**Background**

Car-body and press shops move and weld parts too heavy for people or for light robots. They need a floor-mounted six-axis industrial arm for heavy handling and spot welding. We are a robot builder with our own machining and assembly shop. Certified welders are scarce here, and the tooling budget does not stretch to steel dies for large parts.

**Goals**

- Carry 220 kg anywhere in the arm's reach. The load's centre may lie 300 mm ahead of the tool face and 300 mm off its centre line.
- Reach at least 2,400 mm forward, from the vertical turning axis to the wrist's centre.
- Serve a station directly behind the robot from either side: a half turn each way.
- Turn at 90°/s or more on the three main axes and 120°/s or more on the wrist axes.
- Return to a taught point within ±0.15 mm.
- Keep the load up when power fails.
- Bring six tool cables of 7 mm and two 8 mm air hoses from the floor to the upper arm.

**Constraints**

- 800 arms a year, at a works cost below 32,000 dollars each.
- At most 1,150 kg without the load, for the customers' cranes.
- Floor: existing plates take eight M20 bolts at (±265, ±200) and (±200, ±265) mm, and two 20 mm dowels at (265, 167) and (−265, −167).
- Tool face: ISO 9409-1, 125 mm circle, M10 threads, 80 mm recess.
- Supply: the existing control cabinet, 200 V three-phase, 8 kVA.
- Weld spatter, dust and coolant: IP54 for the body, IP67 for the wrist.

## Design

**What 220 kg does at full stretch**

The load weighs 2,160 N. I put the shoulder axis 312 mm ahead of the turning axis and 608 mm up, with a lower arm of 1,100 mm. The forearm runs 1,250 mm forward on a line 230 mm above the elbow, so elbow to wrist is 1,271 mm. With the lower arm leaning 80° forward, the wrist's centre lies 312 + 1,083 + 1,271 = 2,666 mm out.

The tool face is 220 mm beyond the wrist's centre. The load's centre can therefore lie √(520² + 300²) = 600 mm from it, and the bend and roll axes each see up to 2,160 × 0.60 = 1,300 N·m. The twist axis sees 2,160 × 0.30 = 650 N·m.

The shoulder is the hard one. A load at the tool face alone gives 2,160 × 2.57 = 5,550 N·m, and with the arm's own weight I estimate 10,300 N·m. Through a reducer of 227.57 at 85% efficiency that is 53 N·m at the motor. At 90°/s it is also 16 kW, twice what the cabinet supplies.

So the shoulder needs balancing. A counterweight 0.8 m behind the axis that gives 7,200 N·m would weigh 7,200 / (9.81 × 0.8) = 920 kg, which together with the arm breaks the mass limit. I choose a nitrogen gas spring of 35 to 41 kN between the turret's rear and the lower arm. Its line passes through the shoulder axis when the arm is upright, where the shoulder carries far less than at full stretch. At full lean it acts 176 mm from the axis and gives the 7,200 N·m. With the load at the tool face, the most that is left in any pose is about 4,900 N·m, or 25 N·m at the motor.

**Motors and reducers**

Cycloidal reducers suit all six axes. They take shock, have little backlash, and their own bearings carry the links. We cannot make them, so they are bought to fit our hubs. The shoulder's is rated 6,200 N·m, the elbow's 4,900, the swivel's 3,136, roll and bend 1,470 each, and twist 784.

The cost aim decides the motors: one type for the three main axes and one for the wrist. The main motor gives 28 N·m rated and 74 at its peak. That is more than the swivel reducer can use (28 × 168 × 0.85 = 4,000 N·m), but buying 2,400 of one motor a year is worth more than trimming one axis. The wrist motor gives 13.4 and 34 N·m, which covers the rating of all three wrist reducers. Every motor has a spring-applied brake, to keep the arm up without power.

**Keeping weight out of the forearm**

Wrist motors at the wrist would make short drives. But three of them weigh 31.5 kg, and 1.2 m further out they add 370 N·m to an elbow that has nothing to spare. They stand behind the elbow housing instead, nearly over the elbow axis. Spur pairs of 36 and 60 teeth drive three concentric shafts through the forearm. The outer one feeds the roll reducer. The other two turn bevel gears in the wrist, for bend and twist. The price is coupling: rolling also turns the bend and twist trains, and the controller has to correct for it.

The forearm tube and elbow housing are aluminium A356. The tube's narrowest shank is 149 mm outside with a 10 mm wall. Load and wrist bend it there with about 3,700 N·m, which is 26 MPa on its section modulus of 142,000 mm³. Sand-cast A356-T6 endures about 60, but the temper isn't specified yet and the elbow's peaks have to be added. The same shank in iron would weigh 2.6 times as much for strength that I don't need.

**A half turn each way, with the cables through the middle**

Cables led round the outside of a 450 mm drum would need 1.4 m of slack for a full turn. I send them up the axis through a steel sleeve of 72 mm bore. This calls for a hollow swivel reducer with its motor to one side, driving a centre gear of 118 teeth from a pinion of 25. The total ratio is 168.

A fixed stop post as wide as the turret's 32 mm lug would cost about 6° on each side at a radius of 290 mm. The stop on the base is therefore a dog that swings 21° to either side, and it ends the axis at 181° both ways.

Above the turret, the cables of the elbow and wrist motors, the six tool cables and the two hoses run in one 48 mm conduit. It climbs the outside of the lower arm in clamps, arches behind the elbow and ends in a holder on the elbow housing. The tool's connectors and air ports are on a panel under the forearm's root.

**Castings for 800 a year**

The base, turret and lower arm are hollow, with bosses on many sides. Welding them would need welders we lack, and dies are ruled out. Sand casting with cores suits the volume and the cost aim. Ductile iron serves for the base, turret and lower arm, and also for the small wrist neck and tilting housing. The patterns ask for draft, rounded corners and cored rooms that open to the outside. In the lower arm both reducer seats face the same way, so one clamping bores both and keeps the axes parallel.

Gears are case-hardened 16MnCr5, hobbed or milled. Shafts are 42CrMo4. Panels and the conduit clamps' plates are laser-cut.

**Joints that must not creep**

The diamond pins that clock the reducers have about 0.1 mm of play. At the roll axis, 64 mm out, that would be 0.5 mm at a load 300 mm off the axis. So friction carries the torque. Twelve M10 screws at 39 kN hold 12 × 39 × 0.15 × 64 = 4,490 N·m, against a roll peak of 3,675. At the tool flange six M12 screws at 57 kN hold 2,100 N·m against 1,960.

Fixed faces of the gear rooms have O-rings or a gasket, and turning ones lip seals. The main motors' seals run at up to 11.5 m/s on 55 mm tracks, so those three are FKM; the others are NBR. The body's panels lie on foam strips squeezed from 6 to 4.2 mm.

**Putting it together**

The turret gets its balancer bracket and swivel reducer first, then goes onto the base and is bolted from below. Shoulder reducer, lower arm, elbow and forearm tube follow. The wrist is built on a bench and slid onto the three splines while the wheels are turned by hand through the empty motor seats; then the wrist motors go in. The gas spring is pinned in empty and charged afterwards. It must be vented before a pin is drawn. The encoders' backup cells sit behind a hatch of their own in the connector panel, so they can be changed with the robot plugged in.

**Where it meets the brief, and where it is thin**

- Load: wrist axes met in torque, with 1,300 N·m against 1,470, and 650 against 784; the 170 left would bear 80 kg at the tool face, more than the wrist's moving end weighs; the tilting load on their bearings is to be tested. Continuous holding is missed at two joints. With the load's centre at its farthest, the elbow asks about 5,200 N·m against 4,900, and the shoulder up to 5,700 against 5,416. Peak torque covers motion, but long dwells there must stand on the brakes. The controller must set them by itself once either joint has stood still for 10 s above its rated torque, which isn't in the model yet; a power failure asks the same of them. Their rating must be specified: at least 5,200 / 205.75 = 25.3 N·m.
- Reach: met, 2,666 mm against 2,400.
- Half turn each way: met, ±180°.
- Speed: met by the gearing, 105°/s on the slowest main axis and 145°/s on the slowest wrist axis, with all motors under 4,000 rpm. With the full load in the worst pose it is to be tested, once the motor's curve shows 29.5 N·m at 3,414 rpm for the shoulder's 90°/s; its rated torque holds at 2,000 rpm.
- Repeatability, IP54 and IP67, and holding on the brakes: to be tested.
- Tool lines: met, six cables and two hoses.
- Mass: met, 955 kg specified against 1,150. The first arm must be weighed.
- Floor and tool patterns: met, though three screw pockets interrupt the wall of the tool face's recess. The tool flange's outside is missed: 138 mm, not the 160 of ISO 9409-1. Its rim must grow ahead of the reducer's case.
- Supply: 200 V met; 8 kVA exceeded at the peak, the average to be tested. With the load's centre at its farthest, a worst-pose move at 90°/s takes 5,700 × 1.57 / 0.85 = 10.5 kW for a moment. The cabinet's short-time rating and the cycle average have to be worked out, and its supply enlarged if the peak or the average exceeds what it bears.
- Cost: not costed; quotes have to be summed against the 32,000 dollars. Two motor types, sand castings and plain plate serve it.

Other weak spots: the spring tilts the shoulder's bearings with 41 kN × 0.217 m = 8,900 N·m of the 13,500 they bear. Even with the arm upright it is 35 kN × 0.217 m = 7,600 N·m, and the swivel's peak of 7,840 on top would overload them. So the controller must hold the swivel to its rated 3,136 in every pose, for a sum of at most about 12,000; the model limits it only with the arm stretched out. The tool flange's friction margin is only 7%, on an assumed coefficient of 0.15, so its hold isn't shown: the twist's peak must be lowered or a friction shim added. The shoulder and elbow buffers catch a creeping arm, not a fast one, and the wrist has no hard stops. Before release, shoulder and elbow therefore need safety-rated monitoring of position and speed that stops them short of the buffers. This need is missed: the stopping distances at full load have to be measured and the limits set from them, and it has to be settled whether the existing cabinet needs an extra module. The model doesn't have this monitoring.

design.py (build123d, millimetres) builds the pieces and their assembly, and ends with product, the parts list, where each made piece names the folder of its shop programs. Its other words: bodies: what moves as one, the first standing still; joins: how the copies of a body hold; joints: a tree, each at 0 in the pose drawn; loops: pins that close a linkage; couples: gears, screws, belts and cables; followers: pushed along until they touch; cables: drawn only; order: each copy with the way it comes from, and how far; show: about six seconds of the product at work; stands: false if it is held, hung or bolted down; mounted: what a wall, door or bench holds; pushed: stays until it is moved on; yearly: how many are made in a year; spec: the ratings, loads, sizes and flows of such a product; drives: what moves each axis; tools: tool points with their payload. Part 1 of 5:

FILE: design.py
"""The forearm points to -y; the main motors stand on the left, +x."""

import functools
import math
from typing import NamedTuple

from build123d import *


X, Y, Z = Vector(1, 0, 0), Vector(0, 1, 0), Vector(0, 0, 1)
ORIGIN = Vector(0, 0, 0)

# ---- Axes
SHOULDER_AHEAD, SHOULDER_HIGH, ARM_LENGTH, ELBOW_OFFSET, FOREARM_LENGTH, WRIST_LENGTH = 312, 608, 1100, 230, 1250, 220
SHOULDER = Vector(0, -SHOULDER_AHEAD, SHOULDER_HIGH)
ELBOW = SHOULDER + Z * ARM_LENGTH
ROLL = ELBOW + Z * ELBOW_OFFSET
WRIST = ROLL - Y * FOREARM_LENGTH
SHOULDER_RANGE, ELBOW_RANGE, OVERRUN = (-80, 65), (-80, 190), 1  # the stops lie one degree past the ranges

# ---- Shop standards
DRAFT = 1.0
LEAD = 0.8  # lead-in of bores and spigots
RING_LEAD, RING_LEAD_ANGLE, RING_LEAD_EDGES = 2.5, 20, (0.5, 3)  # an O-ring's lead-in (ISO 3601-2): its length, its slant, the radii at its mouth and foot
PLAY = 0.04  # off the shaft, for a spigot or a sliding seat
SNUG = 0.02  # off the shaft, for a keyed hub that a screw draws on
TIGHT, SLIP = 0.012, 0.02  # a ball bearing has one tight ring, k5 or M6, and one that slips, g6 or H7
PRESS = 0.04  # for a press fit, ground or reamed
DOWEL_OVER, DOWEL_UNDER, DOWEL_SLIP = 0.012, 0.02, 0.05  # a dowel is m6; the reamer for a fast one is undersize, for a sliding one oversize
WIDE_PLAY = 0.12  # off a large milled spigot
DRILL_POINT, JIG_POINT = 140, 118
PITCH = {3: 0.5, 4: 0.7, 5: 0.8, 6: 1.0, 8: 1.25, 10: 1.5, 12: 1.75, 16: 2.0, 24: 3.0}
CLEAR = {3: 3.4, 4: 4.5, 5: 5.5, 6: 6.6, 8: 9, 10: 11, 12: 13.5, 16: 17.5}
CAP_HEAD = {3: 5.5, 4: 7, 5: 8.5, 6: 10, 8: 13, 10: 16, 12: 18, 16: 24}  # ISO 4762
HEX_KEY = {3: 2.5, 4: 3, 5: 4, 6: 5, 8: 6, 10: 8, 12: 10, 16: 14}
SPOTFACE = {4: 8, 5: 10, 6: 11, 8: 14, 10: 18, 12: 20, 16: 26}
TAP_DRILL = {3: 2.5, 4: 3.3, 5: 4.2, 6: 5, 8: 6.8, 10: 8.5, 12: 10.2, 16: 14, 24: 21}


class Holes(NamedTuple):
    """Holes that start at the points and run against `out`. kind: drill, tap or ream; sink: a counterbore's diameter and depth; fine: a fine pitch."""
    points: list
    out: Vector
    d: float
    depth: float
    kind: str = "drill"
    through: bool = False
    sink: tuple = ()
    fine: float = 0
    point: float = DRILL_POINT

    @property
    def pitch(self):
        return self.fine or PITCH[self.d]

    @property
    def core(self):
        return self.d if self.kind != "tap" else self.d - self.fine if self.fine else TAP_DRILL[self.d]

    @property
    def drilled(self):
        return self.depth + 2 * self.pitch if self.kind == "tap" and not self.through else self.depth


class Seat(NamedTuple):
    """A stepped bore that starts at a point and runs against `out`: (diameter, depth from the mouth) for each step. sealed: an O-ring slides into its second step."""
    at: Vector
    out: Vector
    steps: list
    lead: float = LEAD
    sealed: bool = False


class Teeth(NamedTuple):
    """Spur teeth about z, between two heights; a tooth stands on +x."""
    module: float
    count: int
    z0: float
    z1: float

    @property
    def pitch_r(self):
        return self.module * self.count / 2

    @property
    def tip_r(self):
        return self.pitch_r + self.module


class Keyway(NamedTuple):
    """A DIN 6885 key: its width and height, how deep it lies in the shaft, the shaft's diameter."""
    width: float
    height: float
    sunk: float
    shaft: float
    ease: float = 0

    @property
    def slot(self):
        return self.width + self.ease

    @property
    def floor(self):
        return self.shaft / 2 - self.sunk

    @property
    def roof(self):
        return self.floor + self.height + 0.3


class FaceSeal(NamedTuple):
    """An O-ring in a flat face: its bore and cord, and its groove's width and depth."""
    bore: float
    cord: float
    width: float
    depth: float

    @property
    def r(self):
        return (self.bore + self.cord) / 2


class Clip(NamedTuple):
    """A circlip: the bore (DIN 472) or the shaft (DIN 471) that it is for, its groove's diameter, its thickness and its width."""
    bore: float
    groove: float
    thick: float
    wide: float

    @property
    def slot(self):
        return self.thick + 0.15


def frame(at, out):
    """A plane whose z is `out`; its x is the product's x, or y where `out` lies along x."""
    out = Vector(out).normalized()
    return Plane(origin=at, x_dir=Y if abs(out.X) > 0.9 else X - out * out.X, z_dir=out)


def put(at, out=Z, turn=0):
    return frame(at, out).location * Rot(0, 0, turn)


def polar(r, angle):
    return r * math.cos(math.radians(angle)), r * math.sin(math.radians(angle))


def even(count, start=0):
    return tuple(start + 360 * k / count for k in range(count))


def clusters(middles, *offsets):
    return tuple(a + k for a in middles for k in offsets)


def ring(at, out, circle, angles):
    return [frame(at, out).from_local_coords(polar(circle / 2, a)) for a in angles]


def grid(at, out, wide, high):
    return [frame(at, out).from_local_coords((i * wide / 2, j * high / 2)) for i, j in ((1, 1), (-1, 1), (-1, -1), (1, -1))]


def tapped(points, out, size, depth, through=False):
    return Holes(points, out, size, depth, "tap", through)


def grease_ports(points, out, depth):
    """M10 x 1, for a DIN 71412 nipple or a DIN 906 plug."""
    return Holes(points, out, 10, depth, "tap", True, fine=1)


def gauge_hole(at, out):
    """One of the two at each axis that a setting gauge bridges when the axis stands at zero"""
    return Holes([at], out, *GAUGE, "ream", point=JIG_POINT)


def cleared(points, out, size, depth, sunk=0):
    return Holes(points, out, CLEAR[size], depth, through=True, sink=(SPOTFACE[size], sunk) if sunk else ())


def box(u0, u1, v0, v1, r=0):
    return [(u0, v0, r), (u1, v0, r), (u1, v1, r), (u0, v1, r)]


def centred(wide, high, u=0, v=0, r=0):
    return box(u - wide / 2, u + wide / 2, v - high / 2, v + high / 2, r)


def both_sides(half):
    """A whole outline from its half on +u."""
    return [*half, *((-p[0], *p[1:]) for p in reversed(half))]


def clipped_square(side, corner):
    h, c = side / 2, side / 2 - corner
    return [(h, -c), (h, c), (c, h), (-c, h), (-h, c), (-h, -c), (-c, -h), (c, -h)]


def corner_arcs(corners):
    """For each corner (u, v) or (u, v, radius): where its rounding starts and ends, and its radius, negative in a right turn."""
    arcs = []
    for a, p, b in zip(corners[-1:] + corners, corners, corners[1:] + corners[:1]):
        r, at = p[2] if len(p) > 2 else 0, Vector(p[:2])
        u, v = (at - Vector(a[:2])).normalized(), (Vector(b[:2]) - at).normalized()
        turn = math.atan2(u.cross(v).Z, u.dot(v))
        reach = r * math.tan(abs(turn) / 2)
        arcs.append((at - u * reach, at + v * reach, math.copysign(r, turn)))
    return arcs


def outline(corners):
    """A face inside rounded corners."""
    arcs = corner_arcs(corners)
    with BuildSketch() as sketch:
        with BuildLine():
            for (_, last, _), (start, end, r) in zip(arcs[-1:] + arcs, arcs):
                Line(last, start)
                if r:
                    RadiusArc(start, end, -r)
        make_face()
    face = sketch.sketch.face()
    return face if face.normal_at().Z > 0 else -face


def belt(circles):
    """A face inside a belt that runs anticlockwise round circles (u, v, radius); a negative radius is a hollow."""
    runs = []
    for (u0, v0, r0), (u1, v1, r1) in zip(circles, circles[1:] + circles[:1]):
        heading = math.degrees(math.atan2(v1 - v0, u1 - u0) - math.asin((r1 - r0) / math.hypot(u1 - u0, v1 - v0)))
        runs.append((Vector(u0, v0) + Vector(polar(r0, heading - 90)), Vector(u1, v1) + Vector(polar(r1, heading - 90))))
    with BuildSketch() as sketch:
        with BuildLine():
            for (a, b), (c, _) in zip(runs, runs[1:] + runs[:1]):
                Line(a, b)
                TangentArc(b, c, tangent=b - a)
        make_face()
    return sketch.sketch.face()


def disc(r, u=0, v=0):
    return Face(Wire.make_circle(r, Plane((u, v, 0))))


def sector(r0, r1, a0, a1, u=0, v=0):
    """A part of a ring, between two angles."""
    at = lambda r, a: Vector(u, v) + Vector(polar(r, a))
    with BuildSketch() as sketch:
        with BuildLine():
            ThreePointArc(at(r1, a0), at(r1, (a0 + a1) / 2), at(r1, a1))
            Line(at(r1, a1), at(r0, a1))
            ThreePointArc(at(r0, a1), at(r0, (a0 + a1) / 2), at(r0, a0))
            Line(at(r0, a0), at(r1, a0))
        make_face()
    return sketch.sketch.face()


# An outline square to x is given in (y, z), one square to y in (x, z), one square to z in (x, y).
SQUARE_TO = {"x": Plane.YZ, "y": Plane.XZ, "z": Plane.XY}
WAY = {"x": X, "y": Y, "z": Z}


def prism(shape, axis, start, end, taper=0, edge=0, mode=Mode.ADD):
    """Extrudes an outline along an axis from start to end, with draft, and rounds its far edge."""
    face = Pos(WAY[axis] * start) * (SQUARE_TO[axis] * (shape if isinstance(shape, Face) else outline(shape)))
    way = WAY[axis] * math.copysign(1, end - start)
    with BuildPart() as lump:
        extrude(face, abs(end - start), dir=way)
        if taper:
            draft(lump.faces().filter_by(lambda f: abs(f.normal_at().dot(way)) < 0.5), Plane(WAY[axis] * start, z_dir=way), taper)
        if edge:
            fillet(lump.faces().sort_by(Axis(ORIGIN, way))[-1].edges(), edge)
    return add(lump.part, mode=mode)


def drafted(shape, axis, low, parting, high, edge=0, mode=Mode.ADD):
    """Extrudes an outline both ways from the parting of a casting."""
    for end in (low, high):
        if end != parting:
            prism(shape, axis, parting, end, DRAFT, edge, mode)


def turned(profile, at=ORIGIN, out=Z, mode=Mode.ADD):
    """Revolves a profile of (radius, height) about `out`."""
    plane = frame(at, out)
    return revolve(plane * (Plane.XZ * outline(profile)), Axis(plane.origin, plane.z_dir), mode=mode)


def tube(outer, inner, z0, z1):
    return [(inner / 2, z0), (outer / 2, z0), (outer / 2, z1), (inner / 2, z1)]


def stepped(outer, inner, lead=0.5):
    """A turned profile from (diameter, from, to) steps outside and inside, with a lead-in at every outside corner."""
    raw = [(d / 2, z) for d, z0, z1 in outer for z in (z0, z1)]
    raw += [(d / 2, z) for d, z0, z1 in reversed(inner) for z in (z1, z0)] if inner else [(0, outer[-1][2]), (0, outer[0][1])]
    points = []
    for a, p, b in zip(raw[-1:] + raw, raw, raw[1:] + raw[:1]):
        u, v = Vector(p) - Vector(a), Vector(b) - Vector(p)
        if lead and p[0] and u.cross(v).Z > 0 and min(u.length, v.length) > 2.5 * lead:
            points += [(round(q.X, 3), round(q.Y, 3)) for q in (Vector(p) - u.normalized() * lead, Vector(p) + v.normalized() * lead)]
        elif u.cross(v).Z < 0 and min(u.length, v.length) < 0.45:  # a tiny step is a taper
            points.append(tuple(Vector(p) + (v.normalized() if u.length < v.length else -u.normalized()))[:2])
        else:
            points.append(p)
    return points


def tapered(profile, d, end, drop, run):
    """A lip seal's lead-in takes the place of the chamfer where a diameter ends."""
    return [(r, z) if math.hypot(r - d / 2, z - end) > 1.1 else (d / 2 - drop, end) if z == end else (d / 2, end + run) for r, z in profile]


def drill(*groups):
    """Cuts groups of holes; threads are plain, at the major diameter."""
    for h in groups:
        mouth = [(h.sink[0] / 2, 0), (h.sink[0] / 2, -h.sink[1]), (h.d / 2, -h.sink[1])] if h.sink else [(h.d / 2, 0)]
        foot = [(h.core / 2, -h.depth), (h.core / 2, -h.drilled)] if h.drilled > h.depth else []
        point = 0 if h.through else h.core / 2 / math.tan(math.radians(h.point / 2))
        with BuildPart() as tool:
            turned([(0, 0), *mouth, (h.d / 2, -h.depth), *foot, (0, -h.drilled - point)])
        add([put(p, h.out) * tool.part for p in h.points], mode=Mode.SUBTRACT)


def ring_lead(d, z):
    """The two rounded corners of an O-ring's lead-in, where a bore begins at the height z."""
    flare = RING_LEAD * math.tan(math.radians(RING_LEAD_ANGLE))
    return [(d / 2 + flare, z, RING_LEAD_EDGES[0]), (d / 2, z - RING_LEAD, RING_LEAD_EDGES[1])]


def bore(*seats):
    """Cuts stepped bores, with a lead-in at the mouth, and one for the O-ring of a sealed step."""
    for s in seats:
        r, top = s.steps[0][0] / 2, s.lead
        profile = [(0, 0), (r + s.lead, 0)] if s.lead else [(0, 0)]
        for k, (d, depth) in enumerate(s.steps):
            profile += ring_lead(d, -top) if s.sealed and k == 1 else [(d / 2, -top)]
            profile.append((d / 2, -depth))
            top = depth
        turned([*profile, (0, -top)], s.at, s.out, Mode.SUBTRACT)


def face_groove(seal, at, out):
    turned(tube(2 * seal.r + seal.width, 2 * seal.r - seal.width, -seal.depth, 0), at, out, Mode.SUBTRACT)


# ---- Servo motors; z runs along the shaft from the flange face
class Motor(NamedTuple):
    name: str
    side: float
    length: float
    cap: tuple  # diameter, height
    pilot: float
    circle: float
    screw: int
    flange: float
    key: Keyway
    reach: float  # of the shaft
    end_screw: int
    stator: tuple  # outside, bore
    stack: tuple  # heights of the laminations' back and front
    end_turns: float  # the potted coils stand so far out of each end of the stack
    side_plugs: bool
    kg: float
    recess: tuple = ()  # in each end of the rotor, for a low inertia: outside, inside, depth


KEY_EASE = 0.08  # D10, in the wrist's pinions: their end screws clamp them on the shafts' shoulders, so the key has no work to do on reversing
MOTOR_OPTIONS = "with 24 V brake, absolute encoder, shaft seal and thermal sensor"
MAIN_MOTOR = Motor("AC servo motor 5.9 kW 200 V, 28 N m at 2000 rpm, 4000 rpm at most, " + MOTOR_OPTIONS, 176, 190, (88, 27), 114.3, 200, 12, 18, Keyway(10, 8, 5, 35), 65, 10, (160, 112), (-130, -36), 13, True, 25, (86, 52, 40))
WRIST_MOTOR = Motor("AC servo motor 2.8 kW 200 V, 13.4 N m at 2000 rpm, 4000 rpm at most, " + MOTOR_OPTIONS, 130, 160, (76, 24), 110, 145, 8, 12, Keyway(8, 7, 4, 24, KEY_EASE), 50, 8, (118, 84), (-109, -29), 10, False, 10.5, (64, 38, 34))
PILOT_LENGTH, SHAFT_SHOULDER = 6, 8


# ---- Cycloidal reducers, each with its own output seal; z runs from the output face back to the input side
class Reducer(NamedTuple):
    name: str
    ratio: float
    length: float
    carrier: float  # diameter of the output spigot
    nose: float  # of the case, on the output side
    pilot: float  # of the case, on the input side
    flange: float
    case: tuple  # heights: the case's front, its flange's front and back, its back
    case_bolts: tuple  # size, circle, angles
    out_bolts: tuple  # size, circle, angles
    hollow: float  # bore of the carrier
    cranks: tuple  # radius, first angle
    kg: float
    journal: tuple = ()  # bore and width of the input's own bearings
    pins: tuple = ()  # circle and angle of the dowel in the output face: the spigot centres, one dowel clocks
    clock: tuple = ()  # likewise in the case's flange, if its dowel is not on the bolt circle


SWIVEL_REDUCER = Reducer("hollow cycloidal reducer size 420, 3136 N m", 35.61, 136, 320, 356, 356, 420, (18, 78, 114, 126), (12, 390, even(16, 11.25)), (16, 260, even(12, 15)), 125, (108, 0), 79.5, (100, 13), (260, (0,)))
SHOULDER_REDUCER = Reducer("cycloidal reducer size 370, 6200 N m, tilting moment 13500 N m", 227.57, 150, 274, 320, 320, 370, (33, 61, 110, 136), (12, 344, even(16, 11.25)), (16, 190, even(12, 15)), 58, (78, 0), 84,
                           pins=(190, (0,)))
MAIN_REDUCER = Reducer("cycloidal reducer size 325, 4900 N m", 205.75, 135, 240, 284, 284, 325, (30, 41, 90, 116), (12, 304, even(16, 11.25)), (16, 190, even(12, 15)), 58, (68, 0), 57.2, pins=(190, (0,)))
ROLL_REDUCER = Reducer("hollow cycloidal reducer size 210, 1470 N m", 81, 112, 150, 176, 176, 210, (8, 24, 56, 86), (8, 192, even(16, 11.25)), (10, 128, even(12, 15)), 78, (54, 0), 15.5, (60, 10), (128, (0,)))
BEND_REDUCER = Reducer("cycloidal reducer size 226, 1470 N m", 81, 66, 156, 186, 186, 226, (8, 46, 58, 64), (8, 206, even(12, 15)), (12, 116, clusters(even(3, 60), -22, 0, 22)), 47, (42, 0), 12, (35, 7), (116, (0,)))
TWIST_POSTS, TWIST_PAIR = even(3, 75), 13.5  # a pair of output screws stands on each post of the twist carrier, so many degrees to either side
TWIST_REDUCER = Reducer("cycloidal reducer size 194, 784 N m", 57, 53, 124, 162, 150, 194, (-15, 14, 35, 44), (8, 177, clusters(even(4, 45), -11, 0, 11)), (12, 82, clusters(TWIST_POSTS, -TWIST_PAIR, TWIST_PAIR)), 52, (40, 15), 7.5, (40, 7), (100, (15,)), (166, (68,)))
TWIST_FLATS, TWIST_VENT = 170, 9  # across the flats; height of the M5 grease outlet
TWIST_TIP, TWIST_TIP_END = 32, 2  # the input's end, which stands into the tool flange: its diameter, and the height of its shoulder
WRIST_REDUCERS = (ROLL_REDUCER, BEND_REDUCER, TWIST_REDUCER)
OUTPUT_PIN, CASE_PIN, GAUGE = (10, 20), (8, 16), (6, 6)  # diameter and length; a dowel lies half in each piece
# Beside a spigot a dowel is a diamond pin, which only clocks.
PIN_LANDS, PIN_FLANK, PIN_EASE, PIN_LEAD = {OUTPUT_PIN: 3, CASE_PIN: 1.6}, 25, 0.06, 1  # its lands' width, its flanks' slant, what comes off its head, its chamfers
SWIVEL_INPUT_FOOT, SWIVEL_PORT = 88, -56  # height of the bearing that the swivel's input stands on; x of the grease inlet in the output face

# ---- Ball bearings and lip seals: bore, outside, width
BEARINGS = {6004: (20, 42, 12), 6006: (30, 55, 13), 6007: (35, 62, 14), 6806: (30, 42, 7), 6818: (90, 115, 13), 6820: (100, 125, 13), 6902: (15, 28, 7), 6910: (50, 72, 12)}
INPUT_SEAL, SLEEVE_SEAL, SHAFT_SEAL, TRUNNION_SEAL = (55, 72, 9), (80, 100, 10), (55, 68, 8), (90, 110, 7)
SEALED_BEARINGS = (6004, 6007, 6806, 6902)  # the others are open, and the grease passes through them
O_CORD, O_GROOVE = 2, (2.7, 1.55)  # the groove's width and depth
HUB_RING, NECK_RING, FLANGE_RING = (FaceSeal(hole, O_CORD, *O_GROOVE) for hole in (150, 90, 54))
TRUNNION_RING = FaceSeal(84, 1, 1.5, 0.75)
CROSS_CLIP, TUBE_CLIP = Clip(55, 58, 2, 5), Clip(72, 75, 2.5, 6.4)
GASKET, GASKET_SEATED = 1, 0.8
FOAM, REBATE, MOUTH_R = (10, 6), (11, 4.2), 10  # width and height of the strip round a panel's mouth, and of its rebate
SEAL_DEPTH = 30  # of an input seal's seat, from the motor's flange

# ---- Base
FOOT, FOOT_HIGH, BASE_PARTING = 300, 40, 8
FLOOR_HOLE, FLOOR_FAR, FLOOR_NEAR, DOWEL_NEAR, JACK_AT = 23, 265, 200, 167, 268  # for M20 floor bolts
BASE_PLAN = both_sides([(108, -270, 12), (138, -FOOT, 12), (FOOT - 16, -FOOT, 12), (FOOT, 16 - FOOT, 12), (FOOT, -148, 12), (274, -120, 12), (274, 120, 12), (FOOT, 148, 12), (FOOT, FOOT - 16, 12), (FOOT - 16, FOOT, 12)])
SOLE = [(292, 150, 10), (292, 218, 8), (218, 292, 8), (150, 292, 10), (124, 264, 8), (205, 205, 200), (264, 124, 8)]
BASE_TOP, BASE_DECK, DECK_THICK, DECK_HOLE, DECK_RIM = 183, 112, 24, 170, 14
BASE_DRUM = [(0, 20), (243, 20), (238, 106), (226, 166), (225, BASE_TOP), (0, BASE_TOP)]
BASE_ROOM = [(0, -1), (231, -1), (228, 62, 10), (208, BASE_DECK - DECK_THICK, 10), (DECK_HOLE / 2, BASE_DECK - DECK_THICK), (DECK_HOLE / 2, BASE_DECK + DECK_RIM),
             (174, BASE_DECK + DECK_RIM), (178, BASE_DECK - 4, 4), (222, BASE_DECK - 4, 6), (212, BASE_TOP + 1), (0, BASE_TOP + 1)]
SIDE_PAD, SIDE_PAD_HALF, SIDE_PAD_TOP, SIDE_PAD_FACE = 277, 104, 138, 280
SIDE_WINDOW, SIDE_SCREWS, SIDE_COVER, SIDE_WINDOW_Z = (126, 42), (150, 58), (168, 76), 84
NECK_HALF, BOX_HALF, BOX_FRONT, BOX_BACK, BOX_TOP, BOX_WALL = 166, 257, 274, 452, 250, 9
BOX_PLAN = both_sides([(NECK_HALF, BOX_FRONT, 14), (BOX_HALF, 320, 14), (BOX_HALF, BOX_BACK - 3, 12)])
BOX_MIDDLE, BOX_MOUTH, PANEL_SCREWS, PANEL_MIDDLE, BASE_PANEL = 128, (430, 170), (470, 208), 160, (490, 228)
DOG_AT, DOG_THICK, DOG_HUB, DOG_NECK, DOG_REACH, DOG_BUSH, DOG_SWING = Vector(0, 414, 254), 25, 31, 16, 144, 30, 21  # its neck is 2 x 16 wide
DOG_PIN, DOG_SLEEVE, DOG_PIN_REACH, DOG_PIN_BOSS, DOG_PILOT, DOG_SCREW_AT = (25, 60), 45, 80, 24, 20, 14
DOG_PLAY = 1.2  # under the bush's collar: rolled plate runs up to 1 over its thickness (EN 10029 class D)
DOG_PIN_AT = tuple(DOG_AT + Vector(DOG_NECK + DOG_SLEEVE / 2, -DOG_PIN_REACH).rotate(Axis.Z, DOG_SWING))[:2]
DOG_PAD = [(0, DOG_AT.Y, DOG_HUB), (-DOG_PIN_AT[0], DOG_PIN_AT[1], DOG_PIN_BOSS), (*DOG_PIN_AT, DOG_PIN_BOSS)]
BOX_FRONT_WALL, TUNNEL_Z, BASE_ENTRY, BASE_ENTRY_Z = (240, 252), 50, (80, 56), 53  # shuts the connector box off from the drum: its faces, and the window for the cables
EARTH_AT, EARTH_POST, LUG_REACH, EARTH_WASHER = Vector(110, 404, 58), (22, 20), 20, (11, 6.4, 0.7)  # in the connector box
BOND_AT, BOND_BOSS = Vector(BOX_HALF + 8, 418, 50), 11  # M8, for the work cell's bonding strap; its boss runs down to the parting

# ---- Turret
SKIRT_R, SKIRT_LOW, PLATE_R, PLATE_LOW, PLATE_TOP, TIER_R, TIER_TOP = 226, 187, 262, 260, 312, 236, 341
SKIRT_SLOTS, SKIRT_SLOT = even(12, 15), (237, 247, 63, 7)  # from z, to z, cutter, depth
SWIVEL_SEAT, CENTRE_SEAT, SLEEVE_TOP = BASE_DECK + SWIVEL_REDUCER.case[2], 316, 354
TURRET_ROOM = [(0, SKIRT_LOW - 1), (172, SKIRT_LOW - 1), (172, 260, 4), (212, 266, 6), (240, 284, 6), (240, 298, 6), (221, 300, 4), (212, 328, 10), (74, 328, 4), (72, CENTRE_SEAT), (0, CENTRE_SEAT)]
SWIVEL_MOTOR = Vector(143, 0, 393)
SHOULDER_PAD, ELBOW_PAD = 100, 8  # x of the motors' flanges
CASE_SEAT, HUB_BACK, HUB_WALL, ARM_FACE = 100, 19, 46, 165  # behind the motor's flange, at shoulder and elbow alike
STOP_RIM, HUB_MOUTH = 162, 152  # likewise: the reducer's seat begins at the turret's stop blocks, and at the mouth of the elbow's hub
HUB_R, RIM_R = 185, 197
UPRIGHT = [(-262, 300), (-256, 335, 30), (-350, 430, 20), (-312, 608), (-160, 697), (-20, 697, 200), (150, 545, 260), (205, 335, 20), (205, 300)]
UPRIGHT_RIGHT, UPRIGHT_LEFT = -50, 79
HOOD = [(-108, SLEEVE_TOP, 20), (-108, 670, 20), (-40, 670, 60), (60, 570, 60), (150, 470, 60), (176, SLEEVE_TOP, 20)]
HOOD_WALL = (38, 51)  # the left wall's faces
CABLE_HOLE = (24, 128, 420)  # radius, y, z: for the cables of the turret's motors
GUSSET = [(-254, 292, 8), (-254, 330, 10), (-226, 346, 8), (-226, 442, 12), (-198, 442, 12), (-190, 292, 8)]
GUSSET_END, EAR_END, EAR_NEAR, EAR_FAR, EAR_LOW = 232, 305, 68, 140, 286
EAR_EYES = (280, 86)  # M16, for four eyebolts or the fork brackets that lift the robot
STRIKER_R, STRIKER_HALF, STRIKER_LOW, STRIKER_HIGH = 315, 16, 256, 30
STOP_ANGLE, STOP_R, STOP_X, BUFFER_D, BUFFER_HIGH, BUFFER_STUD = 45, 220, -35, 50, 25, (10, 14)
BACK_STOP = Vector(STOP_X, -122, 699)
SHELF, SHELF_TOP = (-322, -136, 106, 250), 347  # x, x, y, y
SLEEVE_D, SLEEVE_TRACK, SLEEVE_BORE = 80, 79.9, 72
CENTRE_TEETH, SWIVEL_TEETH = Teeth(2, 118, 6, 32), Teeth(2, 25, 93, 123)
CENTRE_Z, CENTRE_CIRCLE, CENTRE_PILOT = 266, 140, 110

# ---- Balancer: a gas spring whose line passes through the shoulder axis when the arm is upright
BALANCER_X, BALANCER_FOOT, BALANCER_LUG = -254, (178, 410), (-188, 76)  # (y, z): on the turret, and from the shoulder axis
FORK_GAP, FORK_FACE, EYE_R = 52, -314, 33
BALANCER_TRAVEL, BALANCER_STROKE = 136, 165  # what the arm's range uses; what the spring has, which is more than a crushed buffer lets it use
PIN_D, PIN_LENGTH, PIN_FLANGE, PIN_FLANGE_THICK, PIN_CIRCLE = 35, 106, 78, 8, 60
BRACKET_BASE, BRACKET_HALF, BRACKET_BOSS, BRACKET_SCREWS = 22, 66, 40, (86, 108)
BRACKET_PIN, BRACKET_PINS = (16, 40), [(-15, 48), (15, 48)]  # they take the spring's thrust
ROD_EYE, BARREL_EYE = FORK_GAP - 2, FORK_GAP - 6  # the arm's fork stays as cast

# ---- Lower arm; (y, z) from the shoulder axis
ARM_PARTING, ARM_WALL, ARM_EDGE = -184, 10, 14
FOOT_R, HEAD_R, LUG_R, FOOT_POCKET, HEAD_POCKET, HUB_PLATE = 191, 170, 82, 338, 304, 26
ARM_REAR, ARM_SLOPE = 52, 4.8
ARM_INNER = [(-65, 300), (-72, 360), (-99, 440), (-131, 535), (-152, 635), (-163, 745), (-166, 850), (-165, 930)]  # (x, z)
ARM_OUTER = [(-312, 1280), (-322, 1040), (-333, 920), (-342, 780), (-344, 650), (-339, 510), (-325, 340), (-312, 190), (-311, -10)]
STOP_ARC = (195, 246, -10)  # radii, x of its face
ELBOW_RIB = (256, 296, 232, 258, -145)  # under the elbow: radii, angles, x of its face
BUMPER, BUMPER_BASE, BUMPER_SCREWS, STOP_BLOCK = (18, 40, 14), 3, 22, 45  # axis 3's bumpers, and the length of the blocks behind them
EAR_STOP = (329, -136)  # where the motor plate's ear meets the rear bumper: z on the housing, x of the block's face
ARM_EYE = -240  # x of the M12 thread that the arm is lifted by
CAM_THREADS = (-142, 272, 47)  # over the stop arc, for the user's limit switch cam: y and z of the middle one, pitch
ARM_WINDOWS = [(-78, 596, 86, 124), (-66, 745, 56, 64)]  # y, z, wide, high
CLAMP_PADS, CLAMP_FACE, CLAMP_PAD = [(-88, 420), (-64, 858)], -348, (104, 132)

# ---- Elbow housing; from the elbow axis
ELBOW_PARTING = -60
MOTOR_FACE, MOTOR_WALL, ROOM_FRONT, CASE_FRONT, TUBE_JOINT = -104, 24, -208, -224, -238
CASE_HALF, CASE_TOP, CASE_LOW = 126, 352, 104
MOTOR_PLATE = [(-8, 93, 8), (143, 93, 14), (143, 366, 14), (0, 383, 400), (-154, 366, 14), (-154, 286, 8), (-135, 274, 8), (-135, 200, 10), (-8, 200, 8)]  # (x, z)
WRIST_CENTRES = 96
WRIST_MOTOR_ANGLES = {"twist": 135, "bend": 45, "roll": -45}  # from +x toward +z
FRONT_BOX, BOX_SKIN = (-142, 78, -90, 92, -286, -134), 14  # x, x, z, z, front, back; its walls
HOLDER_Y, HOLDER_END, HOLDER_SIDE, HOLDER_WALL = -180, -188, (82, 86), 13
HOLDER_BACK, ELBOW_ENTRY, ELBOW_ENTRY_X, ENTRY_WALL = HOLDER_Y + HOLDER_SIDE[0] / 2, (36, 52), -157, 6  # the window for the motors' cables in its back
FITTING_FLANGE, FITTING_SCREWS, FITTING_LONG = (78, 6), 64, 40  # grips the conduit's end
GEAR_ROOM = [(-112, 342, 44), (112, 342, 44), (112, 118, 44), (-10, 118, 30), (-76, 196, 30), (-112, 264, 30)]
DUCT = [(-150, 200), (-150, 248), (-116, 248, 10), (-86, 192, 30), (-64, 166, 20), (-64, 50), (-112, 50), (-112, 182, 14), (-124, 200, 10)]
TOP_PAD, PAD_HOLES, PLATE_HOLES = 380, 72, 86

# ---- Gears and shafts of the wrist drive; heights run forward from the wrist motors' flanges
WHEEL_TEETH = {"twist": Teeth(2, 60, 38, 54), "bend": Teeth(2, 60, 60, 76), "roll": Teeth(2, 60, 84, 100)}
PINION_TEETH = {name: Teeth(2, 36, t.z0 - 1, t.z1 + 1) for name, t in WHEEL_TEETH.items()}
SHAFT_KEYS = {"twist": Keyway(6, 6, 3.5, 20), "bend": Keyway(10, 6, 3.7, 35), "roll": Keyway(10, 6, 3.7, 50)}
SHAFT_STOCK = {"twist": (21, 0), "bend": (36, 24), "roll": (56, 39)}
SHAFT_SPANS = {"twist": (23.5, 61, 972), "bend": (59.5, 103, 924), "roll": (101, 146, 794)}  # start, end of the rear seat, front shoulder
SPLINES = {"twist": Teeth(0.8, 22, 986, 1020), "bend": Teeth(1, 32, 938, 968), "roll": Teeth(1, 47, 812, 842)}  # they enter the wrist one after the other: twist, roll, bend
SHAFT_KEY_AT = {"twist": 46, "bend": 71, "roll": 117}
SHAFT_CLIPS = {"twist": (Clip(20, 19, 1.2, 2.6), 57), "bend": (Clip(35, 33, 1.5, 3.9), 98)}  # with the height of the face that bears
SEAL_TRACKS = (160, 776)  # on the roll shaft: the rear one's end and the front one's start
# Two guide rings carry the twist shaft in the bend shaft. Together they whirl at 4400 rpm; the twist shaft turns at 2090 at most.
GUIDE_RING, GUIDE_RINGS = (20, 24, 9.7), (480, 900)
KEY_LENGTH, WHEEL_TURN = 20, 45
TWIST_BEARING_AT, BEND_BEARING_AT, ROLL_BEARING_AT = 23, 84, 134
BACKLASH, SHIM = 0.08, 0.5  # off each tooth; the shim behind a bevel is chosen to set its mesh

# ---- Forearm tube; y from the elbow axis
TUBE_FLANGE, TUBE_FLANGE_THICK, TUBE_CIRCLE, TUBE_SPIGOT = 228, 18, 204, 170
TUBE_WASHER = (20, 10.5, 2)  # ISO 7089 M10; tightened to 55 N m, a screw presses 137 MPa on the flange and holds twice its peak load
TUBE_D, TUBE_ROOT, TUBE_WALL, TUBE_TAPER, DRUM_BACK, TUBE_END = 149, 168, 10, -440, -928, -959
TUBE_PADS, TUBE_PAD_TOP = (-445, -646), 86
BULKHEAD, SHAFT_WAY, DRUM_PORT = (-895, -881), 60, -914  # keeps the roll reducer's grease out of the tube

# ---- Wrist; from the wrist centre, y toward the elbow
NECK_BACK = FOREARM_LENGTH + TUBE_END - ROLL_REDUCER.case[2]
NECK_FLANGE, NECK_FLANGE_FRONT, NECK_COLLAR, NECK_COLLAR_FRONT, NECK_HALF_HIGH, NECK_LEFT, NECK_HEAD = 174, 206, 108, 168, 46, 48, 51
BEND_FACE, BELL_R, RING_IN, RING_R = -56, 93, -64, 113
RING_OUT = BEND_FACE - BEND_REDUCER.case[1]
TOOL_D, TOOL_THICK, TOOL_RECESS, TOOL_CIRCLE, TOOL_DEPTH = 138, 28, (80, 8), 125, 16  # the circle, the threads and the recess of ISO 9409-1-125
TWIST_FACE = WRIST_LENGTH - TOOL_THICK
TILT_FRONT, TILT_BLOCK, TILT_BODY = TWIST_FACE - TWIST_REDUCER.case[2], 132, 164
CHEEK_IN, CHEEK_OUT, COVER_OUT, COVER_WALL = 52, 76, 113, 6
COVER_FRONT, COVER_IN = -138.5, CHEEK_OUT + GASKET_SEATED
COVER_OUTLINE = box(COVER_FRONT, 72, -70, 70, 36)
COVER_SCREWS, COVER_DOWELS = [(y, s * z) for y, z in ((46, 50), (-50, 59), (-120, 50)) for s in (1, -1)], [(-85, 55), (-85, -55)]
SIDE_TEETH = Teeth(2, 26, 79, 95.5)
SIDE_CENTRES = 2 * SIDE_TEETH.pitch_r
BEVEL_TEETH, SMALL_BEVEL, LARGE_BEVEL = 16, (3, 8), (4, 9)  # mitre gears: module, face width
CROSS_SEAT, CROSS_END, NECK_SEAT, TRUNNION_SPIGOT, TRUNNION_CIRCLE = 37, 95, 44, 64, 76
TRUNNION_BOLTS = [55, 115, 180, 245, 305]
STEM_KEY = SHAFT_KEYS["twist"]

# ---- Connectors and harness
class Socket(NamedTuple):
    flange: tuple
    screws: tuple
    cut: tuple
    high: float


HAN_24B, HAN_6B, HAN_3A = Socket((140, 44), (130, 32), (112, 35), 28), Socket((80, 44), (70, 32), (52, 35), 26), Socket((40, 28), (30, 0), (21, 21), 22)
SHEET, PLATE, THICK_PLATE = 4, 5, 6
SOCKET_BACK = 18
BASE_SOCKETS, BASE_AIR = [(0, 62, 0), (0, 2, 0), (0, -58, 0)], [(-105, 62), (-145, 62)]  # on the panel: wrist power, encoders, application
POWER_SOCKETS = [(-146, 2, 0), (-146, -58, 0)]  # for the main motors
ELBOW_SOCKETS = [(-64, 32, 90), (0, 32, 90), (62, 32, 90), (-48, -44, 0)]
ELBOW_SMALL_SOCKETS, ELBOW_AIR, AIR_EAR = [(22, -44, 90), (62, -44, 90)], [(138, 56), (138, 6)], (162, -19)  # the air ports stand on an ear, away from the lower arm
HOSE_HOLE, HOSE_Y = 15, -210  # for the hoses' grommets in the box's left wall
BOARD, BOARD_AT, BOARD_SCREWS, BOARD_PLUG, BOARD_THICK, STANDOFF = (100, 60), (146, 0), (90, 50), -36, 1.6, 12
HATCH, HATCH_THICK, HATCH_SCREWS, HATCH_WINDOW = (132, 92), 3, (120, 80), (108, 68)  # carries the battery board
CELL_ROOM, CELL_FLOOR, CELL_WALL, LEAD_HOLE = (112, 72), 400, 8, (6, 410, BOX_MIDDLE)  # a closed pocket behind the hatch; radius, y and z of its grommet
CELL_SIDE = BOARD_AT[0] - CELL_ROOM[0] / 2 - REBATE[0]
BOARD_CELL, HOLDER_PEGS = (-16, 12), [(2.75, 6), (49.25, -6)]  # Keystone 2460 holders for AA cells, from the plus pin
CONDUIT_D, CLAMP, CLAMP_SCREWS, CLAMP_SUNK = 48, (84, 30, 31), 66, 13
PLATE_SCREWS, CLAMP_BELOW = (38, 50), -42  # on a conduit plate, from its middle
TURRET_CLAMP = Vector(-236, 304, SHELF_TOP + THICK_PLATE)
CLAMP_ARM_SCREWS = [(-160, 196), (-160, 232)]
SADDLE_Y, SADDLE_R, SADDLE_DROP, SADDLE_SCREWS, SADDLE_STRIP = 166, 34, 26, 96, (20, 2)  # holds the harness under the deck
AIR_THREAD, UNION_PITCH = (16.662, 1.337, 11), 1.5  # Rc 3/8: diameter, pitch, depth; of the unions' M16
POWER_D, WRIST_POWER_D, ENCODER_D, USER_D, HOSE_D, EARTH_D, BATTERY_D = 15, 10, 6.5, 7, 8, 4, 1.8
# Where each cable lies in the bundle; a motor's are listed as power, encoder
TURRET_PLACES = [(polar(28, 150), polar(28, 120)), (polar(28, 30), polar(28, 60))]
FOREARM_PLACES = list(zip([(-6.8, 0), *(polar(8.9, a) for a in (-75, 0, 75))], (polar(18, a) for a in (-45, -15, 15, 45))))
USER_PLACES = [polar(18, 75 + 30 * k) for k in range(8)]  # six cables, two hoses
FOREARM_EXITS = [((9, -17), (0, -8)), *(((11.5, 11 * k - 3), (0, 9 * k + 1)) for k in range(3))]  # in the holder's window


# ======== Castings. Each has a skin, the room that its cores leave, and its machined seats and holes.

def rebate(size, u, v):
    return centred(size[0] + 2 * REBATE[0], size[1] + 2 * REBATE[0], u, v, MOUTH_R + REBATE[0])


def mouth(size, u, v, axis, face, inside):
    """The opening behind a panel, with the rebate for its foam strip."""
    out = math.copysign(1, face - inside)
    prism(centred(*size, u, v, MOUTH_R), axis, inside, face)
    prism(rebate(size, u, v), axis, face - out * REBATE[1], face + out * 6)


def o_groove(pilot, at, out=Z):
    """Round a spigot, or inside the bore that takes it."""
    turned(tube(pilot + 2 * O_GROOVE[1], pilot - 2 * O_GROOVE[1], -O_GROOVE[0] / 2, O_GROOVE[0] / 2), at, out, Mode.SUBTRACT)


def output_face(r):
    """How far a main reducer's output face lies from its motor's flange."""
    return CASE_SEAT + r.case[2]


def output_pins(r, at, out, under=DOWEL_UNDER, **more):
    return Holes(ring(at, out, *r.pins), out, OUTPUT_PIN[0] - under, OUTPUT_PIN[1] / 2 + 1, "ream", **more)


def case_pin(r, at, along, out, play=-DOWEL_UNDER, **more):
    """The dowel that clocks a reducer's case; `along` is the reducer's z."""
    return Holes(ring(at, along, *(r.clock or (r.case_bolts[1], (0,)))), out, CASE_PIN[0] + play, CASE_PIN[1] / 2 + 1, "ream", **more)


@functools.cache
def base_skin():
    with BuildPart() as boss:
        prism(belt([(BOND_AT.Y, BOND_AT.Z, BOND_BOSS), (BOND_AT.Y, 0, BOND_BOSS + 1)]), "x", BOX_HALF - 6, BOND_AT.X + 1)
        prism(box(0, BOND_AT.X, BOX_FRONT, BOX_BACK), "z", BASE_PARTING, BOX_TOP, DRAFT, mode=Mode.INTERSECT)
    with BuildPart() as base:
        prism(BASE_PLAN, "z", BASE_PARTING, FOOT_HIGH, 2, 4)
        for angle in even(4):
            prism(Rot(0, 0, angle) * outline(SOLE), "z", BASE_PARTING, 0, 2)
        turned(BASE_DRUM)
        prism(box(-SIDE_PAD, SIDE_PAD, -SIDE_PAD_HALF, SIDE_PAD_HALF, 10), "z", BASE_PARTING, SIDE_PAD_TOP, DRAFT, 4)
        prism(both_sides([(SIDE_PAD_HALF + 24, 30), (SIDE_PAD_HALF - 6, 84)]), "x", -266, 266)
        prism(box(2 - NECK_HALF, NECK_HALF - 2, 100, BOX_FRONT + 20, 12), "z", BASE_PARTING, BASE_TOP - 7, DRAFT, 5)
        prism(BOX_PLAN, "z", BASE_PARTING, BOX_TOP, DRAFT, 4)
        prism(centred(*BASE_PANEL, 0, BOX_MIDDLE, 8), "y", BOX_BACK - 20, BOX_BACK)
        prism(centred(*SIDE_COVER, 0, SIDE_WINDOW_Z, 8), "x", 10 - SIDE_PAD, -SIDE_PAD_FACE)
        prism(belt(DOG_PAD), "z", BOX_TOP - 4, DOG_AT.Z, 5)
        add(boss.part)
    return base.part

@functools.cache
def base_room():
    """The drum, the cable way and the connector box"""
    with BuildPart() as room:
        turned(BASE_ROOM)
        prism(box(-130, 130, 20, BASE_DECK - DECK_THICK - 3, 12), "y", 150, BOX_FRONT_WALL[0])
        prism(centred(*BASE_ENTRY, 0, BASE_ENTRY_Z, 8), "y", *BOX_FRONT_WALL)
        prism(box(-150, 150, 19, 163, 12), "y", BOX_FRONT_WALL[1], 322)
        prism(both_sides([(NECK_HALF - 8, BOX_FRONT + 13, 10), (BOX_HALF - 13, 328, 10), (BOX_HALF - 13, BOX_BACK - 22, 6)]), "z", BASE_PARTING + BOX_WALL, BOX_TOP - BOX_WALL)
        mouth(BOX_MOUTH, 0, BOX_MIDDLE, "y", BOX_BACK, BOX_BACK - 30)
        prism(box(CELL_SIDE, BOX_MOUTH[0] / 2 + CELL_WALL, *(BOX_MIDDLE + s * (CELL_ROOM[1] / 2 + REBATE[0]) for s in (-1, 1)), 6), "y", CELL_FLOOR - CELL_WALL, BOX_BACK - REBATE[1], mode=Mode.SUBTRACT)
        prism(centred(*CELL_ROOM, BOARD_AT[0], BOX_MIDDLE, MOUTH_R), "y", CELL_FLOOR, BOX_BACK)
        prism(disc(*LEAD_HOLE), "x", CELL_SIDE, BOARD_AT[0])
        prism(box(-88, 88, 22, 78, 12), "x", -258, 263)
        mouth(SIDE_WINDOW, 0, SIDE_WINDOW_Z, "x", -SIDE_PAD_FACE, -244)
        for x, y, _ in DOG_PAD:
            prism(disc(DOG_PIN_BOSS - 1, x, y), "z", BOX_TOP, BOX_TOP - 47, mode=Mode.SUBTRACT)
        prism(centred(*EARTH_POST, EARTH_AT.X, EARTH_AT.Y - EARTH_POST[1] / 2, 4), "z", BASE_PARTING, EARTH_AT.Z + EARTH_POST[0] / 2, mode=Mode.SUBTRACT)
    return room.part


BASE_SEAT = Seat(Z * (BASE_DECK + DECK_RIM), Z, [(SWIVEL_REDUCER.carrier, DECK_RIM)])
BASE_HOLES = {
    "floor": Holes([p for a, b in ((FLOOR_FAR, FLOOR_NEAR), (FLOOR_NEAR, FLOOR_FAR)) for p in grid(ORIGIN, -Z, 2 * a, 2 * b)], -Z, FLOOR_HOLE, FOOT_HIGH, through=True),
    "jack": tapped(grid(Z * FOOT_HIGH, Z, 2 * JACK_AT, 2 * JACK_AT), Z, 24, FOOT_HIGH - BASE_PARTING, True),
    "dowel": Holes([Vector(s * FLOOR_FAR, s * DOWEL_NEAR, 0) for s in (1, -1)], -Z, 20, FOOT_HIGH, "ream", True),
    "reducer": cleared(ring(Z * (BASE_DECK - DECK_THICK), -Z, *SWIVEL_REDUCER.out_bolts[1:]), -Z, 16, DECK_THICK, 1),
    "reducer pin": output_pins(SWIVEL_REDUCER, Z * BASE_DECK, Z, point=JIG_POINT),
    "gauge": gauge_hole(Vector(0, -SKIRT_R, BASE_TOP - 11), -Y),
    "saddle": tapped([Vector(s * SADDLE_SCREWS / 2, SADDLE_Y, BASE_DECK - DECK_THICK) for s in (1, -1)], -Z, 6, 12),
    "dog": Holes([DOG_AT], Z, 12, DOG_PILOT + 19, "tap", sink=(DOG_BUSH, DOG_PILOT)),
    "earth": tapped([EARTH_AT], Y, 6, 12),
    "bond": tapped([BOND_AT], X, 8, 13),
    "dog pins": Holes([Vector(s * DOG_PIN_AT[0], DOG_PIN_AT[1], DOG_AT.Z) for s in (1, -1)], Z, DOG_PIN[0] - DOWEL_UNDER, DOG_PIN[1] - DOG_THICK + 1, "ream", point=JIG_POINT),
    "panel": tapped([p for wide in (PANEL_SCREWS[0], PANEL_MIDDLE) for p in grid(Vector(0, BOX_BACK, BOX_MIDDLE), Y, wide, PANEL_SCREWS[1])], Y, 6, 13),
    "side": tapped(grid(Vector(-SIDE_PAD_FACE, 0, SIDE_WINDOW_Z), -X, *SIDE_SCREWS), -X, 6, 13),
}


def make_base():
    with BuildPart() as base:
        add(base_skin())
        add(base_room(), mode=Mode.SUBTRACT)
        bore(BASE_SEAT)
        drill(*BASE_HOLES.values())
    return base.part


def stop_point(r, behind=0):
    """(y, z) on the face of the turret's forward stop, or behind it."""
    (ay, az), (by, bz) = polar(r, 180 + STOP_ANGLE), polar(behind, 270 + STOP_ANGLE)
    return SHOULDER.Y + ay + by, SHOULDER.Z + az + bz


@functools.cache
def turret_skin():
    hub = SHOULDER.Y, SHOULDER.Z
    with BuildPart() as upright:
        drafted(UPRIGHT, "x", UPRIGHT_RIGHT, 0, UPRIGHT_LEFT, 8)
        prism(box(-92, 230, 380, 720), "x", HOOD_WALL[1], UPRIGHT_LEFT + 1, mode=Mode.SUBTRACT)
        prism([(86, -36), (-24, 84), (-24, 240), (86, 240)], "z", 560, 720, mode=Mode.SUBTRACT)
    with BuildPart() as turret:
        turned([(0, SKIRT_LOW), (SKIRT_R, SKIRT_LOW), (SKIRT_R, PLATE_LOW, 5), (PLATE_R - 20, PLATE_LOW, 5), (PLATE_R, PLATE_LOW + 22, 5), (PLATE_R, PLATE_TOP, 5),
                (TIER_R, PLATE_TOP, 6), (TIER_R - 8, TIER_TOP, 8), (0, TIER_TOP)])
        add(upright.part)
        prism(disc(HUB_R, *hub), "x", 0, SHOULDER_PAD - HUB_BACK, DRAFT, 9)
        prism(sector(150, RIM_R, 62, 152, *hub), "x", 0, SHOULDER_PAD - HUB_BACK - 10, DRAFT)
        prism(Pos(*hub) * Rot(0, 0, 136) * outline(box(180, 212, -17, 17, 5)), "x", 0, 34, DRAFT, 3)
        prism(Pos(*hub) * outline(clipped_square(MAIN_MOTOR.side + 6, 16)), "x", SHOULDER_PAD - HUB_BACK - 4, SHOULDER_PAD, DRAFT)
        prism(GUSSET, "x", 0, GUSSET_END, DRAFT)
        prism(box(-251, -150, 296, TIER_TOP - 3, 12), "x", 0, -170, DRAFT, 5)
        prism([(70, 400), (GUSSET_END - 30, 400), (GUSSET_END - 30, 432), (70, 492)], "y", -220, -204)
        for side in (1, -1):
            for y in (EAR_NEAR, -EAR_FAR):
                prism(box(y, y + EAR_FAR - EAR_NEAR, EAR_LOW, PLATE_TOP + 3, 5), "x", side * 170, side * EAR_END, DRAFT)
        prism(box(*SHELF, 14), "z", PLATE_TOP - 8, SHELF_TOP)
        prism(box(-STRIKER_HALF, STRIKER_HALF, -STRIKER_R, -200, 6), "z", STRIKER_LOW, STRIKER_LOW + STRIKER_HIGH)
        drafted([stop_point(170), (*stop_point(STOP_R + 32), 6), (*stop_point(STOP_R + 32, 40), 10), (-300, 376), (-300, 460)], "x", SHOULDER_PAD - STOP_RIM + 1, 0, 26, 3)
        prism(centred(BUFFER_D + 2, BUFFER_D + 2, BACK_STOP.X, BACK_STOP.Y, 8), "z", BACK_STOP.Z - 30, BACK_STOP.Z)
        prism(disc(64), "z", TIER_TOP - 4, SLEEVE_TOP)
        prism(disc(88, SWIVEL_MOTOR.X, 0), "z", PLATE_TOP, SWIVEL_MOTOR.Z - 16)
        prism(Pos(SWIVEL_MOTOR.X, 0) * outline(clipped_square(MAIN_MOTOR.side + 4, 14)), "z", SWIVEL_MOTOR.Z - 34, SWIVEL_MOTOR.Z)
    return turret.part


@functools.cache
def turret_room():
    """The centre gear's room, the cable hood, and the hollow under the shoulder"""
    with BuildPart() as hood:
        prism(HOOD, "x", UPRIGHT_RIGHT + 12, HOOD_WALL[0])
        prism([(70, -40), (-40, 80), (-40, 240), (70, 240)], "z", 546, 720, mode=Mode.SUBTRACT)
        prism(centred(96, 86, BACK_STOP.X, BACK_STOP.Y, 8), "z", BACK_STOP.Z - 32, BACK_STOP.Z, mode=Mode.SUBTRACT)
    with BuildPart() as room:
        turned(TURRET_ROOM)
        prism(disc(33, SWIVEL_MOTOR.X, 0), "z", 300, 352)
        prism(disc(SLEEVE_D / 2 + 3), "z", 300, 380)
        add(hood.part)
        prism([(-84, 362, 20), (-84, 530, 30), (60, 530, 60), (138, 440, 40), (150, 362, 20)], "x", UPRIGHT_RIGHT - 2, 0)
        prism(disc(*CABLE_HOLE), "x", 0, HOOD_WALL[1] + 2)
        prism([(-232, 355, 12), (-262, 400, 10), (-170, 452, 60), (-90, 560), (-90, 355)], "x", UPRIGHT_RIGHT + 14, 35)
    return room.part


def main_seats(r, pad, centre, rim):
    """The seats of the shoulder's or elbow's reducer, its input seal and its motor."""
    at, deep = centre + X * pad, rim - CASE_SEAT
    return {"reducer": Seat(at - X * rim, -X, [(r.flange + 3, deep), (r.pilot, deep + r.case[3] - r.case[2] + 7), (r.carrier - 14, rim - HUB_WALL)], sealed=True),
            "motor": Seat(at, X, [(MAIN_MOTOR.pilot, PILOT_LENGTH + 2), (INPUT_SEAL[1], SEAL_DEPTH), (62, HUB_WALL + 1)])}


def main_holes(r, pad, centre, thread, port):
    """The grease goes in beside the motor, and out through the arm on the reducer's far side."""
    at = centre + X * pad
    return {"reducer": tapped(ring(at - X * CASE_SEAT, -X, *r.case_bolts[1:]), -X, 12, thread),
            "reducer pin": case_pin(r, at - X * CASE_SEAT, X, -X, point=JIG_POINT),
            "motor": tapped(ring(at, X, MAIN_MOTOR.circle, even(4, 45)), X, 12, 20),
            "grease": grease_ports(ring(at - X * HUB_BACK, X, 208, [port]), X, HUB_WALL - HUB_BACK)}


TURRET_SEATS = {
    **main_seats(SHOULDER_REDUCER, SHOULDER_PAD, SHOULDER, STOP_RIM),
    "swivel": Seat(Z * SKIRT_LOW, -Z, [(SWIVEL_REDUCER.flange + 3, SWIVEL_SEAT - SKIRT_LOW), (SWIVEL_REDUCER.pilot, SWIVEL_SEAT - SKIRT_LOW + 16)], sealed=True),
    "centre": Seat(Z * CENTRE_SEAT, -Z, [(BEARINGS[6820][1] + SLIP, BEARINGS[6820][2]), (118, 16), (SLEEVE_SEAL[1], 16 + SLEEVE_SEAL[2])]),
    "pinion": Seat(SWIVEL_MOTOR, Z, [(MAIN_MOTOR.pilot, PILOT_LENGTH + 2), (INPUT_SEAL[1], SEAL_DEPTH), (62, 43)]),
}
FRONT_STOP_OUT, SHOULDER_GAUGE = Vector(0, *polar(1, 90 + STOP_ANGLE)), Vector(0, *polar(1, 210))
TURRET_HOLES = {
    **main_holes(SHOULDER_REDUCER, SHOULDER_PAD, SHOULDER, 24, 90),
    "swivel": tapped(ring(Z * SWIVEL_SEAT, -Z, *SWIVEL_REDUCER.case_bolts[1:]), -Z, 12, 23),
    "swivel pin": case_pin(SWIVEL_REDUCER, Z * SWIVEL_SEAT, Z, -Z, point=JIG_POINT),
    "swivel motor": tapped(ring(SWIVEL_MOTOR, Z, MAIN_MOTOR.circle, even(4, 45)), Z, 12, 20),
    "swivel grease": grease_ports([Vector(-130, -90, TIER_TOP)], Z, 13),
    "bracket": tapped(grid(Vector(BALANCER_X, BALANCER_FOOT[0], SHELF_TOP), Z, *BRACKET_SCREWS), Z, 12, 22),
    "bracket pins": Holes([Vector(BALANCER_X + x, BALANCER_FOOT[0] + y, SHELF_TOP) for x, y in BRACKET_PINS], Z, BRACKET_PIN[0], BRACKET_PIN[1] / 2 + 1, "ream", point=JIG_POINT),
    "clamp arm": tapped([Vector(*p, SHELF_TOP) for p in CLAMP_ARM_SCREWS], Z, 8, 14),
    "back stop": tapped([BACK_STOP], Z, BUFFER_STUD[0], BUFFER_STUD[1] + 3),
    "front stop": tapped([Vector(STOP_X, *stop_point(STOP_R))], FRONT_STOP_OUT, BUFFER_STUD[0], BUFFER_STUD[1] + 3),
    "eyes": tapped(grid(Z * (PLATE_TOP + 2), Z, 2 * EAR_EYES[0], 2 * EAR_EYES[1]), Z, 16, PLATE_TOP + 2 - EAR_LOW, True),
    "swivel gauge": gauge_hole(Vector(0, -SKIRT_R, SKIRT_LOW + 10), -Y),
    "shoulder gauge": gauge_hole(SHOULDER + X * 50 + SHOULDER_GAUGE * HUB_R, SHOULDER_GAUGE),
}


def make_turret():
    low, high, cutter, depth = SKIRT_SLOT
    with BuildPart() as turret:
        add(turret_skin())
        add(turret_room(), mode=Mode.SUBTRACT)
        bore(*TURRET_SEATS.values())
        drill(*TURRET_HOLES.values())
        with BuildSketch(Plane.XY.offset(low)) as slots:
            with Locations(*(polar(SKIRT_R - depth + cutter / 2, a) for a in SKIRT_SLOTS)):
                Circle(cutter / 2)
        extrude(slots.sketch, high - low, mode=Mode.SUBTRACT)
    return turret.part


BRACKET_SOLE, BRACKET_WIDE = SHELF_TOP - BALANCER_FOOT[1], BALANCER_X - FORK_FACE
BRACKET_DECK = BRACKET_SOLE + BRACKET_BASE
BRACKET_SIDE = both_sides([(BRACKET_HALF, BRACKET_SOLE), (BRACKET_HALF - 1, BRACKET_DECK, 3), (BRACKET_BOSS, BRACKET_DECK, 3), (BRACKET_BOSS - 2, BRACKET_BOSS - 2, 36)])
BRACKET_SEAT = Seat(-X * BRACKET_WIDE, -X, [(PIN_D, 2 * BRACKET_WIDE + 2)])
BRACKET_HOLES = {
    "base": cleared(grid(Z * BRACKET_DECK, Z, *BRACKET_SCREWS), Z, 12, BRACKET_BASE, 1),
    "dowels": Holes([Vector(*p, BRACKET_DECK) for p in BRACKET_PINS], Z, BRACKET_PIN[0], BRACKET_BASE, "ream", True),
    "pin": tapped(ring(BRACKET_SEAT.at, -X, PIN_CIRCLE, even(4, 45)), -X, 6, 15),
}


@functools.cache
def bracket_skin():
    """The fork's left cheek keeps its draft; the other faces square to x are machined."""
    gap, top = FORK_GAP / 2, BRACKET_BOSS
    with BuildPart() as bracket:
        prism(BRACKET_SIDE, "x", -BRACKET_WIDE, BRACKET_WIDE + 1)
        prism([(-BRACKET_WIDE, BRACKET_SOLE), (BRACKET_WIDE, BRACKET_SOLE), (BRACKET_WIDE - 2, top), (gap, top), (gap, BRACKET_DECK), (-gap, BRACKET_DECK), (-gap, top), (-BRACKET_WIDE, top)],
              "y", -BRACKET_HALF, BRACKET_HALF, mode=Mode.INTERSECT)
    return bracket.part


def make_balancer_bracket():
    with BuildPart() as bracket:
        add(bracket_skin())
        bore(BRACKET_SEAT)
        drill(*BRACKET_HOLES.values())
    return bracket.part


ARM_HUBS = {name: (r, Vector(pad - output_face(r), 0, z)) for name, r, pad, z in (("shoulder", SHOULDER_REDUCER, SHOULDER_PAD, 0), ("elbow", MAIN_REDUCER, ELBOW_PAD, ARM_LENGTH))}


def arm_side(outer):
    """The arm seen along its axes: the inner half ends in the shoulder hub, the outer half in the balancer's lug."""
    def on_front(down, r):
        (ay, az), (by, bz) = polar(HEAD_R - r, 180 - ARM_SLOPE), polar(down, 270 - ARM_SLOPE)
        return ay + by, ARM_LENGTH + az + bz, r

    top = [(ARM_REAR + 300, 776, -300), (0, ARM_LENGTH, HEAD_R)]
    if outer:
        return belt([*top, on_front(900, -120), (*BALANCER_LUG, LUG_R), (-50, 160, -76), (ARM_REAR - 32, 296, 32)])
    return belt([*top, on_front(925, 300), (0, 0, FOOT_R), (ARM_REAR + 150, 286, -150)])


def arm_front(wall=0):
    """The arm seen from ahead, or the room inside it."""
    with BuildSketch() as front:
        with BuildLine():
            inner = Spline([(x - wall, z) for x, z in ARM_INNER], tangents=[(0, 1), (0, 1)])
            outer = Spline([(x + wall, z) for x, z in ARM_OUTER])
            Polyline(inner @ 1, ((inner @ 1).X, (outer @ 0).Y), outer @ 0)
            Polyline(outer @ 1, ((outer @ 1).X, -FOOT_R - 10), ((inner @ 0).X, -FOOT_R - 10), inner @ 0)
        make_face()
    return front.sketch.face()


def arm_half(outer):
    with BuildPart() as half:
        prism(arm_side(outer), "x", ARM_PARTING, ARM_PARTING + (-170 if outer else 125), DRAFT)
        prism(arm_front(), "y", -400, 400, mode=Mode.INTERSECT)
        rim = half.edges().filter_by(lambda e: all(abs(v.X - ARM_PARTING) > 1 for v in e.vertices()))
        fillet(rim.filter_by(lambda e: abs((e % 0.5).Y) < 0.999), ARM_EDGE if outer else 9)
    return half.part


def stop_arc():
    """Each of its ends lies flat on a buffer when it meets it."""
    with BuildSketch() as arc:
        add(sector(*STOP_ARC[:2], 80, 150))
        add(Rot(0, 0, 180 + STOP_ANGLE + SHOULDER_RANGE[0] - OVERRUN) * outline(box(0, 300, -BUFFER_HIGH, 100)), mode=Mode.SUBTRACT)
        add(Rot(0, 0, SHOULDER_RANGE[1] + OVERRUN) * outline(box(0, 300, 0, BACK_STOP.Z + BUFFER_HIGH - SHOULDER_HIGH)), mode=Mode.SUBTRACT)
    return arc.sketch.face()


def bumper_seat(face, turn, u, v, heading):
    """The place of a bumper on a drafted block of the arm; (u, v) and the heading are turned about the elbow."""
    (_, y, z), out, lean = Vector(0, u, v).rotate(Axis.X, turn), Vector(0, *polar(1, heading + turn)), math.tan(math.radians(DRAFT))
    x = face - 1 - BUMPER[0] / 2
    return Vector(x, y, ARM_LENGTH + z) - out * (x - ARM_PARTING) * lean, (out + X * lean).normalized()


REAR_STOP_TURN, REAR_STOP_Y = -ELBOW_RANGE[1] - OVERRUN, MOTOR_FACE + BUMPER[2]
